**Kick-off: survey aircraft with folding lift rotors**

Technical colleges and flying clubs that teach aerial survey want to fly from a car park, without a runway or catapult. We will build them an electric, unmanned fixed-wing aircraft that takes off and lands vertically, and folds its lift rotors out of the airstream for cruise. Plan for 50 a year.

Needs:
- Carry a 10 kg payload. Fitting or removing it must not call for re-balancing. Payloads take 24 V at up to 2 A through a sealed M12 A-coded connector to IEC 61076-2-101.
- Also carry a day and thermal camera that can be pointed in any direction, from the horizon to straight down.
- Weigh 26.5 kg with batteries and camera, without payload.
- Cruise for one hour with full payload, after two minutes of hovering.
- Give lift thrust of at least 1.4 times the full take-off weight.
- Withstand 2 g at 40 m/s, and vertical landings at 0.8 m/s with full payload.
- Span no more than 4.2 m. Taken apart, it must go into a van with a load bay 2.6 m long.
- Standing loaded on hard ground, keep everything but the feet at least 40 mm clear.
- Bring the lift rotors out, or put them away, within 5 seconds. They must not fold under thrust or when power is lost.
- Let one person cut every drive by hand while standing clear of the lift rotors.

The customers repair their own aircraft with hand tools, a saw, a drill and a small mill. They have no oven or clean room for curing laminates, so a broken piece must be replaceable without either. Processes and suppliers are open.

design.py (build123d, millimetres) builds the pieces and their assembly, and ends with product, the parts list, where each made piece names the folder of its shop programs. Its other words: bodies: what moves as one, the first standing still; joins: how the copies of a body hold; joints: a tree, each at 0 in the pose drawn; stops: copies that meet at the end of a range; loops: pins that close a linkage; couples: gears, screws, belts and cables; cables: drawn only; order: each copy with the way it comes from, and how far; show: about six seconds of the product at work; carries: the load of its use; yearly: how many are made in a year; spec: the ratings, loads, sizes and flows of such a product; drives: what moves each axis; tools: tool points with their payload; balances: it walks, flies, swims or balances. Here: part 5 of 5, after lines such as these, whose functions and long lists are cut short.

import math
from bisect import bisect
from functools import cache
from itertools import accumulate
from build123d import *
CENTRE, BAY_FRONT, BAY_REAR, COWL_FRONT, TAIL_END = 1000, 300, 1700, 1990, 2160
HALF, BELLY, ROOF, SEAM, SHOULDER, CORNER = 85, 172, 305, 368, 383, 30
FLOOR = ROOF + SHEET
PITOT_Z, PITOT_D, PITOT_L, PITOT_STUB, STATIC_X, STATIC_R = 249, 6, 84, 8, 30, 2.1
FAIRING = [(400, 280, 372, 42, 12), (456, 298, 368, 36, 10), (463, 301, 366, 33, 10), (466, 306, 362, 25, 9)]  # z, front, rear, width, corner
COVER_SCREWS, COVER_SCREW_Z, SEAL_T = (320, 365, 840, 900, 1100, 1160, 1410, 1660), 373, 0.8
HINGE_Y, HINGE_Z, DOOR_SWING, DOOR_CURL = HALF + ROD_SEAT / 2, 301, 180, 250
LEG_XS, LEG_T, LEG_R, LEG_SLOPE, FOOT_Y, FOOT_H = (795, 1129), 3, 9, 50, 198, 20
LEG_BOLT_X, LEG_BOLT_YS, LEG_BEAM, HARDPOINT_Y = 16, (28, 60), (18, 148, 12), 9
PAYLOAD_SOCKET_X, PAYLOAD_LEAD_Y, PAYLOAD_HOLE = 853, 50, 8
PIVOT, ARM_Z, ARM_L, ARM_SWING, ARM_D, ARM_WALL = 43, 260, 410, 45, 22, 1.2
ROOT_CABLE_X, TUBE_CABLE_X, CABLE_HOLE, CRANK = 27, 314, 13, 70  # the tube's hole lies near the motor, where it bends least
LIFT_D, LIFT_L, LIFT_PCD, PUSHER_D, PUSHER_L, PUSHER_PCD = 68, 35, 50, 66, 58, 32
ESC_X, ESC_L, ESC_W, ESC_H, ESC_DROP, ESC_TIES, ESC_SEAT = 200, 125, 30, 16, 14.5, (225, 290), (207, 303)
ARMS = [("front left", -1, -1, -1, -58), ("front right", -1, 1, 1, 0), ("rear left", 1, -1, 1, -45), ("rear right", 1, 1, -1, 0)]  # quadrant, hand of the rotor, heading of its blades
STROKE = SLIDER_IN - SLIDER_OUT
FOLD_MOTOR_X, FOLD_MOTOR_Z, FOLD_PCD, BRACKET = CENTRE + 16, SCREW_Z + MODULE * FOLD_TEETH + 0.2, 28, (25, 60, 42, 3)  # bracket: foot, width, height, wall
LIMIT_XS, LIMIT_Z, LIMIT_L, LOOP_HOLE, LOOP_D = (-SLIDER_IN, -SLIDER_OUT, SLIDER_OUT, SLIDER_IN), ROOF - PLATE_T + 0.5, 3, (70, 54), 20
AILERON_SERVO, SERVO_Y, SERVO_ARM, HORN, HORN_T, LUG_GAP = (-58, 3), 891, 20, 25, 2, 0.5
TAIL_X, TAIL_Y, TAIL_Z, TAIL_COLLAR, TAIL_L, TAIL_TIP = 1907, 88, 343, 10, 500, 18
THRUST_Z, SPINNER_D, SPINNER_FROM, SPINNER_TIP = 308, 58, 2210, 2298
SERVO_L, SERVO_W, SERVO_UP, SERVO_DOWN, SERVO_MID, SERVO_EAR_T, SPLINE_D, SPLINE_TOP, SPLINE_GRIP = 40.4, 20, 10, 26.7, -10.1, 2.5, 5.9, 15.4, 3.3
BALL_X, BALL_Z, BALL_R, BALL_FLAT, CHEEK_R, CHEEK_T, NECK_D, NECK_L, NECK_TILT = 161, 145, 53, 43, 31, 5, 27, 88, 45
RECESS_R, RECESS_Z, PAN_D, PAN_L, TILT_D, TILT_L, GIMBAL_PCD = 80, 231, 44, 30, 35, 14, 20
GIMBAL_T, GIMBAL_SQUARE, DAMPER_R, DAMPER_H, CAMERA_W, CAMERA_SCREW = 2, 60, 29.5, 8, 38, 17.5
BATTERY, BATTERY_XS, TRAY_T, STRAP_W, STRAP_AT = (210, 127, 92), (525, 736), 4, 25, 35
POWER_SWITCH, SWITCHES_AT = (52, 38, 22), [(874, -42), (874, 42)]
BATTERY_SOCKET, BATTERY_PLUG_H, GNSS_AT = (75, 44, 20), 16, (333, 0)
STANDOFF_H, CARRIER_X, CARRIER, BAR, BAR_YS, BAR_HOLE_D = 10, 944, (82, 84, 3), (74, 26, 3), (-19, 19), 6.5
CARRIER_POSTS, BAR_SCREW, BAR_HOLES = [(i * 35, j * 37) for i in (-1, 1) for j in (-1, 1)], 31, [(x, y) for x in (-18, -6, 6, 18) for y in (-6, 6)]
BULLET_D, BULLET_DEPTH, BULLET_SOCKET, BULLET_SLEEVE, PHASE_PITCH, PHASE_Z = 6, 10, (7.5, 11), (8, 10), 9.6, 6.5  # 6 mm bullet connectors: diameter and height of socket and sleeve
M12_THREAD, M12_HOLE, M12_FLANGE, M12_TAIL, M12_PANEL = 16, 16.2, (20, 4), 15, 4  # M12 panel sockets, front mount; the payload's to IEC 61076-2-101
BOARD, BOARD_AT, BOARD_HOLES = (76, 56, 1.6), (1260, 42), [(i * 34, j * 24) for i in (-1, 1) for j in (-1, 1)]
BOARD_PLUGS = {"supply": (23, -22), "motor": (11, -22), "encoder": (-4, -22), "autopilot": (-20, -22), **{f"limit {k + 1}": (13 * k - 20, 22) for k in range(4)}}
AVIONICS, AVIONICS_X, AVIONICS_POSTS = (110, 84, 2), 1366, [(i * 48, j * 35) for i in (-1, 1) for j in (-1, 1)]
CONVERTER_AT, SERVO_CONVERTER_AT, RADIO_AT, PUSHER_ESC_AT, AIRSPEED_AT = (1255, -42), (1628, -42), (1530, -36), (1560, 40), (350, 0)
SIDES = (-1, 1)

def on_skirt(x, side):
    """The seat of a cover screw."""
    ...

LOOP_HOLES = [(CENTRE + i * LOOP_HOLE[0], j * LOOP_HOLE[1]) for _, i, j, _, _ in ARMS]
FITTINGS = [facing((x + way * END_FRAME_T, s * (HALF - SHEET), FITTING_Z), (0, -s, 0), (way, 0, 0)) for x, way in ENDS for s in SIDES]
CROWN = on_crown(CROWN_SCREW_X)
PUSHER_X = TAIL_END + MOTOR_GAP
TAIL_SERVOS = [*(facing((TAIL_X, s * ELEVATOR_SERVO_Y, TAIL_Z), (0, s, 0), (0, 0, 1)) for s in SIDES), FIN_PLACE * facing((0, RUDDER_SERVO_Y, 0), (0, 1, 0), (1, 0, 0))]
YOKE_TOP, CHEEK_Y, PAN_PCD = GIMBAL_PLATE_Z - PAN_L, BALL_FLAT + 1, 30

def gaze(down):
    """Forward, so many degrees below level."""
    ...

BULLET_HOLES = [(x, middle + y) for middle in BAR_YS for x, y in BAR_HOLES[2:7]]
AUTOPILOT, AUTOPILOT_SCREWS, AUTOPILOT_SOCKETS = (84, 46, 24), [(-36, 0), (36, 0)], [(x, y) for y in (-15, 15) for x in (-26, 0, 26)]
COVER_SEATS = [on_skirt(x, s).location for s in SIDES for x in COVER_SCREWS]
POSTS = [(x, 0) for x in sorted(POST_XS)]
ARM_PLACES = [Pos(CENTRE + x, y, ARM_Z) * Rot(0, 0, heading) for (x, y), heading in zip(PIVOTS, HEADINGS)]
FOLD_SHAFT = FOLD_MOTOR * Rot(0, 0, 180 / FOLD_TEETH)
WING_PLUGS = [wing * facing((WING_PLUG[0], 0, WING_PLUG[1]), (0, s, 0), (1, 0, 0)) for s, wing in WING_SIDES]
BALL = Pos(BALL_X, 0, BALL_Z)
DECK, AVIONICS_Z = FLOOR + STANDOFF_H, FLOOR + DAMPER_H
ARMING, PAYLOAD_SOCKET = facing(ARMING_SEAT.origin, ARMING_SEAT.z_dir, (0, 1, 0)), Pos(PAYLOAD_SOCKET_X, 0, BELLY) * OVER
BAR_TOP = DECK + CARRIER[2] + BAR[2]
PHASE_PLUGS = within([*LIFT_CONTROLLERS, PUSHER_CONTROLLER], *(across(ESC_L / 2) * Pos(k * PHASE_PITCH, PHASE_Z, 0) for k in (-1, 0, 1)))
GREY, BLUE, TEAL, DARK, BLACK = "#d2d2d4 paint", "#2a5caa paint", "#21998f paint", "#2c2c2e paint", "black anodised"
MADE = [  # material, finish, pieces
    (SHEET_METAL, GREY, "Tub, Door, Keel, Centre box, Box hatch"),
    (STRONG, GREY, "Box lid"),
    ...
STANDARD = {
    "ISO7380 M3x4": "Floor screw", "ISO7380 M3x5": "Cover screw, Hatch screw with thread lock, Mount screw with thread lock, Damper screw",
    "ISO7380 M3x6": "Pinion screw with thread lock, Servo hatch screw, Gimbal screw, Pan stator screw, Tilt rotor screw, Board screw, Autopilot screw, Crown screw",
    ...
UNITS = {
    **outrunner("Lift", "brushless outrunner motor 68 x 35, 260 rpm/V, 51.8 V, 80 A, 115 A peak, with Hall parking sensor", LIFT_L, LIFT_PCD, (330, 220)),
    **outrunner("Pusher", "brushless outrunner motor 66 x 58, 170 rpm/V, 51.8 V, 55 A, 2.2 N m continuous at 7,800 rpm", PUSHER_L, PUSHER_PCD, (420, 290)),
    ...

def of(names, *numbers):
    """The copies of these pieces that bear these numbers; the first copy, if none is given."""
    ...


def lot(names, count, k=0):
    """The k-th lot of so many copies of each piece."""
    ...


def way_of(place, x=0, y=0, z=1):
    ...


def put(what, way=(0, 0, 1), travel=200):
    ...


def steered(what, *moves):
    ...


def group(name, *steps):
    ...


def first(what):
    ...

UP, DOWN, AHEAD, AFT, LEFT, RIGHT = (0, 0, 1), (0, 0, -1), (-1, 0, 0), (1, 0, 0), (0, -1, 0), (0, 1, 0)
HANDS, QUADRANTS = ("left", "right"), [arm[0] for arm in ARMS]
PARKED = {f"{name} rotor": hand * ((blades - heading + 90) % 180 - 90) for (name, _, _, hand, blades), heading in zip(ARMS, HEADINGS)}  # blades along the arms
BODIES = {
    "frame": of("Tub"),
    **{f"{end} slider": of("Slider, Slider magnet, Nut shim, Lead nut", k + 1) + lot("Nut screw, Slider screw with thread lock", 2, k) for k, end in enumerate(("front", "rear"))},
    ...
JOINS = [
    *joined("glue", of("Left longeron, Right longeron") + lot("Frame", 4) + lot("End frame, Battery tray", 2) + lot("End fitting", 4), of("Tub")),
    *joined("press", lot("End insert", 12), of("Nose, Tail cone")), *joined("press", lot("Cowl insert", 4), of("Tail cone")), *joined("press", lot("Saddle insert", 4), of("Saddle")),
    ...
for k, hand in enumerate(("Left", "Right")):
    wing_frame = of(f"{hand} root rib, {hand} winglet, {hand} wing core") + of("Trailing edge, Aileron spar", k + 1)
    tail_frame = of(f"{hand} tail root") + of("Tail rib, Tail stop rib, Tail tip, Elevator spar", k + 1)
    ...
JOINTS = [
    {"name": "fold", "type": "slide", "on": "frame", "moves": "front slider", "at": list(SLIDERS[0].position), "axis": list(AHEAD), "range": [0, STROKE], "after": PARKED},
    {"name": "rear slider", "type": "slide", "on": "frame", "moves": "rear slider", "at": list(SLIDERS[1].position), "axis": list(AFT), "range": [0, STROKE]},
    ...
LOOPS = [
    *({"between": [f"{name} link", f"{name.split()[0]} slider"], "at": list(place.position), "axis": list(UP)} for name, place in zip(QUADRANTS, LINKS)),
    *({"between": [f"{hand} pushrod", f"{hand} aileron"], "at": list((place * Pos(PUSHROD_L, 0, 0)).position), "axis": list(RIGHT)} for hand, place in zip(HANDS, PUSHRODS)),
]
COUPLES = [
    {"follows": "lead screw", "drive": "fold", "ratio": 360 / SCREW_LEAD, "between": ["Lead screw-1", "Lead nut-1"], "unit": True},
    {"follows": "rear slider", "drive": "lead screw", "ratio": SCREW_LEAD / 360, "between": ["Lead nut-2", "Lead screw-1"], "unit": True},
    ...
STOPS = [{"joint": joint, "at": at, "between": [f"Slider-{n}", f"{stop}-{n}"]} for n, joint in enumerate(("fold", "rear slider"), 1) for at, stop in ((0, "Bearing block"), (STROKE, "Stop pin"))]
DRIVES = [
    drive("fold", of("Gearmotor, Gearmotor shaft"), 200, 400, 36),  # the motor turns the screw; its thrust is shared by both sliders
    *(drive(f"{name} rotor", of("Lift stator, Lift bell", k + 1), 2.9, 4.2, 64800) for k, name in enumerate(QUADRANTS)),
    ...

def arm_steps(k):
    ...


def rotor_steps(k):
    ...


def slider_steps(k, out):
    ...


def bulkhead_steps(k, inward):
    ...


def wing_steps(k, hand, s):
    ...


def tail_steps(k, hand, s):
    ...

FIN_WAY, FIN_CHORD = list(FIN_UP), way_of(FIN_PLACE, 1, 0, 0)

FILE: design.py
ORDER = [
    first(of("Tub")), put(lot("Floor grommet", 4) + of("Payload grommet")), put(lot("Frame", 4)), put(lot("End frame", 2)), put(lot("End fitting", 4)),
    *(put(lot("Fitting rivet", 2, k), way_of(place, z=-1)) for k, place in enumerate(FITTINGS)), put(of("Left longeron, Right longeron")),
    put(lot("Hinge eye", 12), DOWN), put(lot("Eye screw", 12)),
    put(lot("Standoff", 8) + lot("Damper", 4, 1) + lot("Power switch", 2) + of("Converter, Servo converter, Radio, Pusher controller, Airspeed sensor")), put(lot("Floor screw", 26), DOWN),
    put(lot("Phase plug", 3, 4), AFT, 20),
    group("centre plate", first(of("Centre plate")), put(lot("Stop pin", 2), DOWN), put(lot("Limit switch", 4))), put(["@centre plate"], DOWN), put(lot("Plate screw with thread lock", 8)),
    group("screw drive", first(of("Lead screw")), put(of("Screw gear"), AFT, 300), put(of("Screw gear set screw with thread lock"), DOWN), *slider_steps(0, AHEAD), *slider_steps(1, AFT)),
    put(["@screw drive"], DOWN), put(lot("Block screw", 4)),
    group("fold motor", first(of("Motor bracket")), put(of("Gearmotor, Gearmotor shaft"), AFT), put(lot("Gearmotor screw", 4), AHEAD), put(of("Motor gear"), AHEAD), put(of("Motor gear set screw"), way_of(FOLD_SHAFT, 1, 0, 0))),
    put(["@fold motor"]), put(lot("Bracket screw with thread lock", 2)),
    *(step for k in range(4) for step in (arm_steps(k), put([f"@arm {k + 1}"], DOWN))),
    put(lot("Pivot washer", 4)), put(lot("Pivot screw with thread lock", 4)), put(lot("Slider screw with thread lock", 4), DOWN), put(lot("Thrust ring", 4), DOWN),
    group("centre box", first(of("Centre box")), put(lot("Hatch nut", 4)), put(of("Portal frame", 1), AHEAD), put(of("Portal frame", 2), AFT), put(lot("Portal foot screw", 4), DOWN),
          put(of("Payload socket"), DOWN), put(of("Payload socket nut")), put(of("Leg beam", 1), AHEAD), put(of("Leg beam", 2), AFT), put(lot("Left leg, Right leg", 2), DOWN), put(lot("Leg screw", 8), DOWN),
          group("lid", first(of("Box lid")), put(of("Pivot plate"), DOWN), put(of("Payload grommet", 2))), put(["@lid"]), put(lot("Lid rivet", 10) + lot("Portal head screw", 4)), put(of("Box end", 1), AHEAD), put(of("Box end", 2), AFT)),
    put(["@centre box"], DOWN), put(lot("Pivot washer", 4, 1), DOWN), put(lot("Pivot screw with thread lock", 4, 1), DOWN),
    put(of("Box hatch"), DOWN), put(lot("Hatch screw with thread lock", 4), DOWN),
    put(lot("Post foot", 6, 1), DOWN), put(lot("Post", 6), DOWN), put(lot("Post screw", 4) + lot("Vented screw", 2)), put(lot("Post foot", 6), DOWN),
    *(step for k in (0, 1) for step in (group(f"keel {k + 1}", first(of("Keel", k + 1)), put(lot("Keel rib", 3, k) + of("Keel bracket", k + 1))), put([f"@keel {k + 1}"], DOWN))),
    put(lot("Post screw", 4, 1) + lot("Antenna", 2), DOWN),
    bulkhead_steps(0, AFT), put(["@bulkhead 1"], AHEAD), bulkhead_steps(1, AHEAD), put(["@bulkhead 2"], AFT),
    group("nose", first(of("Nose")), put(lot("End insert", 6), AFT), put(lot("Gimbal insert", 4), DOWN), put(of("Pitot tube"), AHEAD),
          put(of("Arming socket"), way_of(ARMING)), steered(of("Arming socket nut"), way_of(ARMING, z=-20), (240, 0, 0))), put(["@nose"], AHEAD),
    steered(lot("End bolt", 4), (30, 0, 0), (0, 0, 120)), steered(lot("Belly bolt", 2), (30, 0, 0), (0, 0, 40), (0, -250, 0)),
    group("cowl", first(of("Cowl")), put(lot("Motor bulkhead insert", 4), AHEAD, 300), put(of("Motor bulkhead"), AHEAD, 300), put(lot("Motor bulkhead screw", 4), AHEAD, 300),
          put(lot("Motor spacer", 4), AFT), put(of("Pusher stator, Pusher bell"), AFT), put(lot("Pusher motor screw with thread lock", 4), AHEAD, 300)),
    group("tail servos", first(of("Servo frame")), *(step for k, place in enumerate(TAIL_SERVOS) for step in (
        put(of("Tail servo, Tail servo spline", k + 1), way_of(place)), put(lot("Tail servo screw", 4, k), way_of(place)), put(of("Servo coupling", k + 1), way_of(place))))),
    group("tail cone", first(of("Tail cone")), put(lot("End insert", 6, 1), AHEAD), put(lot("Servo frame insert", 4), AHEAD, 300), put(lot("Cowl insert", 4), AFT), put(["@cowl"], AFT), put(lot("Cowl screw", 4), AFT),
          steered(["@tail servos"], (-5, 0, 0), (0, 0, -35), (-300, 0, 0)), put(lot("Servo frame screw", 4), AHEAD, 300),
          put(of("Incidence pin", 3), LEFT), put(of("Incidence pin", 4), RIGHT), put(of("Tail spar"), LEFT, 900)),
    put(["@tail cone"], AFT), steered(lot("End bolt", 4, 1), (-30, 0, 0), (0, 0, 120)), steered(lot("Belly bolt", 2, 1), (-30, 0, 0), (0, 0, 40), (0, -250, 0)),
    *(group(f"bar {k + 1}", first(of("Bus bar", k + 1)), put(lot("Bar socket", 5, k))) for k in (0, 1)),
    group("power carrier", first(of("Power carrier")), put(["@bar 1"]), put(["@bar 2"]), put(lot("Bar screw", 4)), put(lot("Bar nut", 4), DOWN)),
    put(["@power carrier"]), put(of("Bar cover")), put(lot("Carrier screw", 4)), put(lot("Bar plug", 10)), put(of("Retraction board")), put(lot("Board screw", 4)),
    group("autopilot", first(of("Avionics tray")), put(of("Autopilot")), put(lot("Autopilot screw", 2), DOWN)), put(["@autopilot"]), put(lot("Damper screw", 4, 2)),
    put(lot("Battery tray", 2)), put(lot("Battery", 2)), {"put": lot("Battery strap", 4), "in_place": "tied"}, put(lot("Battery plug", 2)),
    group("saddle", first(of("Saddle")), *(put(lot("Saddle insert", 2, k), way_of(on_skirt(0, s).location, z=-1), 20) for k, s in enumerate(SIDES)),
          put(of("Joiner socket"), LEFT, 300), put(of("Wing socket, Incidence pin", 1), LEFT), put(of("Wing socket, Incidence pin", 2), RIGHT)), put(["@saddle"]),
    *(put(lot("Saddle screw with thread lock", 2, k), way_of(on_skirt(0, s).location)) for k, s in enumerate(SIDES)),
    group("fairing", first(of("Antenna fairing")), put(of("Satellite receiver"), DOWN), put(of("Crown insert"), way_of(CROWN.location))), put(["@fairing"]),
    group("front cover", first(of("Front cover")), put(lot("Cover clip", 2), RIGHT, 20), put(lot("Cover clip", 2, 1), LEFT, 20)), put(["@front cover"]), put(of("Rear cover")),
    *(put([name], way_of(CROWN.location)) for name in of("Sealing washer", len(COVER_SEATS) + 1) + of("Crown screw")),
    *(put(lot(name, len(COVER_SCREWS), k), way_of(on_skirt(0, s).location)) for k, s in enumerate(SIDES) for name in ("Sealing washer", "Cover screw")),
    *(step for k, s in enumerate(SIDES) for step in (put(lot("Door gear", 2, k), (0, s, 0)), put(of("Door", k + 1), (0, s, 0)), put(of("Door rod", k + 1), AHEAD, 1800), put(lot("Door set screw with thread lock", 2, k), (0, s, 0)))),
    group("ball", first(of("Right ball half")), put(of("Tilt stator, Tilt rotor"), RIGHT), put(lot("Tilt rotor screw", 3), LEFT), put(of("Camera"), LEFT), put(lot("Camera screw", 2, 1), RIGHT),
          put(of("Day window, Thermal window"), LEFT), put(of("Left ball half"), LEFT), put(lot("Camera screw", 2), LEFT)),
    group("tilt axle", first(of("Tilt axle")), put(of("Tilt bearing outer, Tilt bearing inner"), RIGHT)),
    group("gimbal", first(of("Gimbal plate")), put(of("Pan stator, Pan rotor"), DOWN), put(lot("Pan stator screw", 3)), put(lot("Damper", 4), DOWN), put(lot("Damper screw", 4, 1)),
          put(of("Gimbal base"), DOWN), put(lot("Damper screw", 4), DOWN)),
    put(["@gimbal"], DOWN), put(lot("Gimbal screw", 4), DOWN), put(of("Yoke"), DOWN), put(lot("Yoke screw", 3), DOWN),
    put(["@ball"], gaze(NECK_TILT)), put(lot("Tilt stator screw", 3), RIGHT), put(["@tilt axle"], LEFT), put(of("Cheek cap", 1), LEFT), put(of("Cheek cap", 2), RIGHT),
    group("fin", first(of("Fin spar")), put(of("Fin root"), FIN_WAY, 400), put(of("Fin rib"), FIN_WAY, 400), put(of("Right fin skin"), RIGHT), put(of("Rudder spar"), LEFT), put(of("Left fin skin"), LEFT),
          put(of("Rudder"), FIN_CHORD), put(of("Rudder rod"), FIN_WAY, 500), put(of("Fin tip"), FIN_WAY)),
    put(["@fin"], FIN_WAY), put(of("Fin screw") + of("Coupling set screw with thread lock", 3), RIGHT),
    *(step for k, (hand, s) in enumerate(zip(("Left", "Right"), SIDES)) for step in (tail_steps(k, hand, s), put([f"@{hand} tail"], (0, s, 0), 400))),
    put(lot("Tail screw, Coupling set screw with thread lock", 2), DOWN),
    put(of("Wing joiner"), LEFT, 900),
    *(step for k, (hand, s) in enumerate(zip(("Left", "Right"), SIDES)) for step in (wing_steps(k, hand, s), put([f"@{hand} wing"], (0, s, 0), 400))),
    put(lot("Wing screw", 2), DOWN, 500),
    *(step for k in range(4) for step in rotor_steps(k)),
    put(of("Pusher propeller"), AFT), put(of("Propeller washer", 5), AFT), put(lot("Pusher screw with thread lock", 4), AFT), put(of("Spinner"), AFT), put(of("Spinner screw with thread lock"), AFT),
    put(of("Arming plug"), way_of(ARMING)),
]

# Electrics
# 51.8 V, 200 A in hover and 470 A for seconds: each fused pack > 250 A plug > 16 mm2 leads > a 300 A power switch of its own > plus bar; all returns meet on the minus bar
# 51.8 V armed: plus bar > 6 mm bullet plugs > 8 mm2 ETFE leads > four lift controllers (50 A in hover, 105 A at full thrust) and the pusher controller (55 A); plus bar > both converters
# The arming plug bridges the enable loop of both switches. Pulling it cuts every drive: rotors, pusher, fold, doors, control surfaces and gimbal. The fold screw then holds the arms
# Not switched: 5 V 3 A from either switch for autopilot and sensors, and the left switch's fused side output for the radio
# Converter: 24 V 4 A for retraction board, gimbal and payload socket; 8 V 20 A for the four door servos (4 A each at stall), whose positions it reports
# Servo converter: 8 V 20 A for elevators and rudder (4 A each at stall) and, through the wing plugs, the ailerons (2.5 A each). Every servo has its own fuse and lead
# Lift motors: three 8 mm2 phases on bullet plugs and a Hall lead from the controller under the arm, whose two cores and CAN lead run through the arm. Pusher: three 4 mm2 phases, likewise
# Fold motor, its encoder and four limit switches: retraction board. It runs only while all door servos report open; the lift motors are blocked until both sliders report out
# Gimbal motors and camera: one loom, through the pan motor's slip ring and the tilt motor's shaft. Antennas: coaxial leads from the radio, down the outer posts
# Satellite receiver with the compass (in the fairing, far from the power leads), airspeed sensor (on a pitot and a static hose) and current sensors: autopilot
PLUS, MINUS, SIGNAL, PHASE = "red rubber", "black rubber", "grey rubber", "black rubber"
PIN_Z, SWITCH_LEAD_Z, LANE_Y = AVIONICS_Z + AVIONICS[2] + AUTOPILOT[2] - 4, FLOOR + 2.5, 67.5


def wire(d, finish, *points):
    """A cable along straight runs with rounded corners. A point that isn't on the frame is (body, point)."""
    bodies, spots = zip(*[(p[0], Vector(p[1])) if len(tuple(p)) == 2 else ("frame", Vector(p)) for p in points])
    ways = [(b - a).normalized() for a, b in zip(spots, spots[1:])]
    through = [(bodies[0], spots[0], ways[0])]
    for body, spot, before, after in zip(bodies[1:], spots[1:], ways, ways[1:]):
        back = max(3.25 * d * math.tan(math.radians(before.get_angle(after)) / 2), 1)
        through += [(body, spot - before * back, before), (body, spot + after * back, after)]
    return {"d": d, "finish": finish, "through": [[body, list(spot), list(way)] for body, spot, way in (*through, (bodies[-1], spots[-1], ways[-1]))]}


def riser(x, y, z, top):
    return [(x, y, z), (x, y, top)]


def from_bar(bar, hole, top, aside=0):
    """Up from a hole of the minus (0) or plus (1) bar, or from the plug that stands in it."""
    x, y = BAR_HOLES[hole][0], BAR_YS[bar] + BAR_HOLES[hole][1]
    return riser(CARRIER_X + x, y + aside, BAR_TOP + (BULLET_SOCKET[1] + BULLET_SLEEVE[1]) * ((x, y) in BULLET_HOLES), top)


def from_switch(side, x, y, top):
    """Up from the left (-1) or right (1) switch; y runs outward."""
    middle = SWITCHES_AT[side > 0]
    return riser(middle[0] + x, middle[1] + side * y, FLOOR + POWER_SWITCH[2], top)


def from_autopilot(pin, top):
    """Up from one of its 24 ways: the first twelve lie on the left."""
    x, y = AUTOPILOT_SOCKETS[pin // 4]
    return riser(AVIONICS_X + x + 4 * (pin % 4) - 6, y, PIN_Z, top)


def to_board(name, top):
    return riser(BOARD_AT[0] + BOARD_PLUGS[name][0], BOARD_AT[1] + BOARD_PLUGS[name][1], DECK + BOARD[2], top)[::-1]


def from_converter(end, y, top):
    return riser(CONVERTER_AT[0] + 30 * end, CONVERTER_AT[1] + y, FLOOR + 18, top)


def from_servo_converter(end, y, top):
    return riser(SERVO_CONVERTER_AT[0] + 20 * end, SERVO_CONVERTER_AT[1] + y, FLOOR + 14, top)


def from_radio(y, top):
    return riser(RADIO_AT[0] - 25, RADIO_AT[1] + y, FLOOR + 16, top)


def lane(s, out, z, end=410, start=1180):
    """Forward, between the batteries and the side wall."""
    return [(start, s * (LANE_Y + out), z), (end, s * (LANE_Y + out), z)]


def at(place, x=0, y=0, z=0):
    return (place * Pos(x, y, z)).position


def arm_leads(k):
    body, place, (x, y), (_, i, j, _, _) = f"{QUADRANTS[k]} arm", ARM_PLACES[k], LOOP_HOLES[k], ARMS[k]
    on_arm = lambda *points: [(body, at(place, *p)) for p in points]

    def down_the_arm(ahead, aside, top):
        shift = Vector(way_of(place, 1, 0, 0)) * ahead + Vector(way_of(place, 0, 1, 0)) * aside
        return [*riser(x + shift.X, y + shift.Y, ROOF - 3, top)[::-1],
                *on_arm((ROOT_CABLE_X + ahead, aside, 21), (ROOT_CABLE_X + ahead, aside, ahead - 3.2), (TUBE_CABLE_X + ahead, aside, ahead + 1), (TUBE_CABLE_X + ahead, aside, -ESC_DROP))]

    (plus, plus_top), (minus, minus_top), end, z = ((2, 373), (5, 361), (4, 385), (3, 379))[k], ((4, 361), (3, 367), (2, 379), (5, 391))[k], ESC_X + ESC_L, -ESC_DROP - PHASE_Z
    to_motor = lambda aside: (ARM_L - math.sqrt(LIFT_D**2 / 4 - aside**2), aside, z)
    return [wire(5, PLUS, *from_bar(1, plus, plus_top), *down_the_arm(1.2, 2.55, plus_top)), wire(5, MINUS, *from_bar(0, minus, minus_top), *down_the_arm(1.2, -2.55, minus_top)),
            wire(2.5, SIGNAL, *from_autopilot(k // 2 + 12 * (j > 0), 396 + 2 * k), *down_the_arm(-3.5, 0, 396 + 2 * k)),
            *(wire(5, PHASE, *on_arm((end + BULLET_SLEEVE[1], n * PHASE_PITCH, z), to_motor(n * PHASE_PITCH))) for n in (-1, 0, 1)),
            wire(2, SIGNAL, *on_arm((end, PHASE_PITCH / 2, z - 6), (end + 20, PHASE_PITCH / 2, z - 6), (end + 35, PHASE_PITCH / 2, z), to_motor(PHASE_PITCH / 2)))]


def on_yoke(aft, y, up):
    return "pan", BALL.position - gaze(NECK_TILT) * aft + gaze(NECK_TILT - 90) * up + Vector(0, y, 0)


PLUG_X, PLUG_Z = [x + BATTERY_SOCKET[0] + BATTERY_SOCKET[1] / 2 for x in BATTERY_XS], FLOOR + TRAY_T + BATTERY[2] + BATTERY_PLUG_H / 2
PUSHER_ESC_X = [PUSHER_ESC_AT[0] + s * ESC_L / 2 for s in SIDES]
CABLES = [
    wire(7, PLUS, (PLUG_X[0], 5, PLUG_Z), (720, 5, PLUG_Z), (775, 18, PLUG_Z), *from_switch(1, -16, 0, PLUG_Z)[::-1]),
    wire(7, PLUS, (PLUG_X[1], 5, PLUG_Z), (858, 5, PLUG_Z), *from_switch(-1, -16, 0, PLUG_Z - 45)[::-1]),
    wire(7, MINUS, (PLUG_X[0], -5, PLUG_Z), (720, -5, PLUG_Z), (775, -25, PLUG_Z + 6), *from_bar(0, 0, PLUG_Z + 10)[::-1]),
    wire(7, MINUS, (PLUG_X[1], -5, PLUG_Z), (845, -5, PLUG_Z), *from_bar(0, 1, PLUG_Z + 10)[::-1]),
    *(wire(7, PLUS, *from_switch(s, 8, 0, top), *from_bar(1, hole, top)[::-1]) for s, hole, top in ((-1, 0, 385), (1, 1, 362))),
    *(wire(2, SIGNAL, *from_switch(s, -4, 13, 354), *lane(s, 8, 354, start=850), (330, s * 44, 352), (200, s * 34, 345), at(ARMING, 2 * s, 0, -M12_TAIL - 18), at(ARMING, 2 * s, 0, -M12_TAIL)) for s in SIDES),
    *(cable for k in range(4) for cable in arm_leads(k)),
    *(wire(5, finish, *from_bar(bar, 6, 370), (1030, y, 370), (1440, y, 370), (1470, y, FLOOR + 8), (PUSHER_ESC_X[0], y, FLOOR + 8)) for finish, bar, y in ((PLUS, 1, 46), (MINUS, 0, 41))),
    wire(2.5, SIGNAL, *from_autopilot(23, 356), (1440, 30, 356), (1475, 30, FLOOR + 8), (PUSHER_ESC_X[0], 30, FLOOR + 8)),
    *(wire(4, PHASE, at(place, z=BULLET_SLEEVE[1]), at(place, z=30), at(place, y=28, z=58), at(place, y=28, z=103), (1825, y, THRUST_Z), (PUSHER_X, y, THRUST_Z)) for place, y in zip(PHASE_PLUGS[-3:], (-4.5, 0, 4.5))),
    *(wire(3, finish, *from_bar(bar, 7, top, 1.5), *from_converter(-1, y, top)[::-1]) for finish, bar, y, top in ((PLUS, 1, 8, 358), (MINUS, 0, -8, 356))),
    *(wire(3, finish, *from_bar(bar, 7, top, -1.5), (1200, y - 52, top), *from_servo_converter(-1, y - 4, top)[::-1]) for finish, bar, y, top in ((PLUS, 1, -4, 364), (MINUS, 0, -7, 364))),
    *(wire(2.5, SIGNAL, *from_autopilot(pin, 406), *from_switch(s, 20, 0, 406)[::-1]) for s, pin in ((-1, 2), (1, 15))),
    wire(2.5, SIGNAL, *from_switch(-1, 20, 13, 349), *lane(-1, 8, 349, 1460, 915), *from_radio(-9, 349)[::-1]),
    wire(2.5, SIGNAL, *from_converter(1, 13, 352), *from_autopilot(3, 352)[::-1]), wire(2.5, SIGNAL, *from_autopilot(10, 356), *from_servo_converter(-1, 8, 356)[::-1]),
    wire(3, SIGNAL, *from_converter(1, 9.5, 345), *to_board("supply", 345)),
    wire(4, SIGNAL, *from_converter(1, 5.5, 352), (1150, PAYLOAD_LEAD_Y, 352), *riser(CENTRE, PAYLOAD_LEAD_Y, 205, 352)[::-1], *riser(PAYLOAD_SOCKET_X, 0, BELLY + M12_TAIL, 205)[::-1]),
    wire(2.5, SIGNAL, *from_autopilot(11, 352), *from_radio(9, 352)[::-1]), wire(2.5, SIGNAL, *from_autopilot(14, 352), *to_board("autopilot", 352)),
    *(wire(d, SIGNAL, (FOLD_MOTOR_X + 95, y, FOLD_MOTOR_Z + 4), (1160, y, FOLD_MOTOR_Z + 4), *to_board(name, top)) for d, y, name, top in ((3, -4, "motor", 344), (2.5, 4, "encoder", 339))),
    *(wire(1.4, SIGNAL, *riser(CENTRE + x, 0, LIMIT_Z + LIMIT_L, SWITCH_LEAD_Z), *run, *to_board(f"limit {k + 1}", 332 + 2 * k)) for k, (x, run) in enumerate(zip(LIMIT_XS, (
        [(892, 0, SWITCH_LEAD_Z), (906, 26, 310), (975, 26, 310), (1000, 33, 314), (1100, 33, 314), (1130, 40, 332)],
        [(907, 21, SWITCH_LEAD_Z), (975, 23, 310), (1000, 33, 311), (1100, 33, 311), (1130, 36, 334)],
        [(1092, 26, SWITCH_LEAD_Z), (1130, 30, 336)], [(1200, 0, SWITCH_LEAD_Z), (1214, 10, 338)])))),
    *(wire(2.5, SIGNAL, *from_converter(1, y, 360), *lane(s, 0, 360), (330, s * 52, 350), (272, s * 52, 345), *riser(272, s * 66, HINGE_Z + 10.1, 330)[::-1]) for s, y in ((-1, -9), (1, 2))),
    *(wire(2.5, SIGNAL, *from_converter(1, y, 376), (1450, s * 56, 376), (1670, s * 56, 350), (1728, s * 52, 345), *riser(1728, s * 66, HINGE_Z + 10.1, 330)[::-1]) for s, y in ((-1, -5.5), (1, -2))),
    *(wire(2.5, SIGNAL, *from_servo_converter(1, y, 398), (1100, s * 36, at(plug_place).Z), (at(plug_place).X, s * 36, at(plug_place).Z), at(plug_place, z=-18)) for s, y, plug_place in zip(SIDES, (-11, -6), WING_PLUGS)),
    *(wire(2.5, SIGNAL, at(plug_place, z=16), at(plug_place, z=SERVO_Y - 18)) for plug_place in WING_PLUGS),
    *(wire(2.5, SIGNAL, *from_servo_converter(1, y, 350), (1700, s * 16, 350), (1800, s * 16, 325), (TAIL_X - SERVO_W / 2, s * 16, 325)) for s, y in ((-1, -1), (1, 11))),
    wire(2.5, SIGNAL, *from_servo_converter(1, 5, 350), (1700, 0, 350), (1800, 0, 325), at(TAIL_SERVOS[2], -15, 0, -48), at(TAIL_SERVOS[2], -15, 0, -SERVO_DOWN)),
    wire(2.5, SIGNAL, *from_autopilot(7, 366), *lane(-1, 0, 366), *riser(*GNSS_AT, FAIRING[2][0] - 9, 372)[::-1]),
    wire(2.5, SIGNAL, *from_autopilot(17, 366), *lane(1, 0, 366), *riser(*AIRSPEED_AT, FLOOR + 8, 345)[::-1]),
    *(wire(3, "clear", (x, 0, PITOT_Z + z), (x + 10, 0, PITOT_Z + 2.5 * z), (140, y, 290), (285, y, 340), *riser(AIRSPEED_AT[0] - 10, y + 9, FLOOR + 12, 340)[::-1])
      for x, y, z in ((PITOT_L + PITOT_STUB, -14, 0), (PITOT_L, -4, STATIC_R))),
    wire(4, SIGNAL, *from_converter(1, -12, 372), *lane(-1, 4, 372), (330, -30, 356), (270, -24, 350), *riser(BALL_X, 0, RECESS_Z + DAMPER_H, 310)[::-1]),
    wire(2.5, SIGNAL, *from_radio(4, 372), *lane(1, 4, 372), (330, 30, 356), (270, 24, 350), *riser(BALL_X, 4, RECESS_Z + DAMPER_H, 300)[::-1]),
    *(wire(1.6, MINUS, *(("pan", at(BALL, *p)) for p in ((0, u, YOKE_TOP), (0, u, 56.5 + u), (6, 9 + u, 56.5 + u))), on_yoke(52, 22, 13 + u), on_yoke(41, 41, 13 + u), on_yoke(40, 52, 8 + u),
           on_yoke(33, 50.5, u), on_yoke(aft, 51, u), end) for u, aft, end in ((0.9, -4.6, on_yoke(-4.6, CHEEK_Y, 0.9)), (-0.9, 0, ("tilt", at(BALL, 0, CAMERA_W / 2, 0))))),
    wire(1.8, MINUS, *from_radio(0, 342), *riser(*POSTS[-1], BELLY + 10, 342)[::-1]),
    wire(1.8, MINUS, *from_radio(-4, 360), *lane(-1, 4, 360, POSTS[0][0]), *riser(*POSTS[0], BELLY + 10, 345)[::-1]),
]

SPIN = {name: angle + 1440 for name, angle in PARKED.items()}
product = {
    "name": "Folding-rotor VTOL aircraft",
    "yearly": 50,
    "pieces": {
        **{name: {"folder": name.lower().replace(" ", "_"), "material": material, "finish": finish} for material, finish, names in MADE for name in names.split(", ")},
        **{name: {"bought": size} for size, names in STANDARD.items() for name in names.split(", ")},
        **UNITS,
    },
    "bodies": BODIES, "joins": JOINS, "joints": JOINTS, "loops": LOOPS, "couples": COUPLES, "stops": STOPS, "drives": DRIVES,
    "tools": [{"on": "Leg beam-1", "at": [sum(LEG_XS) / 2 + LEG_BOLT_X, 0, BELLY - 50], "payload_kg": 10}],
    "carries": [{"on": ["Leg beam-1", "Leg beam-2"], "newtons": 100}],
    "balances": True,
    "cables": CABLES,
    "order": ORDER,
    "show": [
        {"move": {**{name: angle - 360 for name, angle in SPIN.items()}, "pan": 60, "tilt": -70}, "seconds": 1.5, "steady": True},
        {"move": {**SPIN, "pusher": 540, "pan": 0, "tilt": 0}, "seconds": 1},
        {"move": {"fold": STROKE, "pusher": 1440}, "seconds": 1.5},
        {"move": {"left door": DOOR_SWING, "right door": DOOR_SWING, "pusher": 2160}, "seconds": 1},
        {"move": {"left aileron": 20, "right aileron": -20, "left elevator": -25, "right elevator": -25, "rudder": 25, "pan": -45, "tilt": -40, "pusher": 2880}, "seconds": 1},
    ],
    "spec": {"size": [2300, 3800, None], "grams": 26500, "volts": 51.8,
             "work": [{"drive": "fold", "by": "motor", "out": "front left arm", "travel": ARM_SWING, "newtons": 1500, "rated": 200}],  # the air's load on an arm
             "loads": [{"on": "Motor mount-1", "newtons": 160, "way": list(UP)}]},  # a rotor's peak thrust
}
product["pieces"]["Keel"]["inside"] = DARK
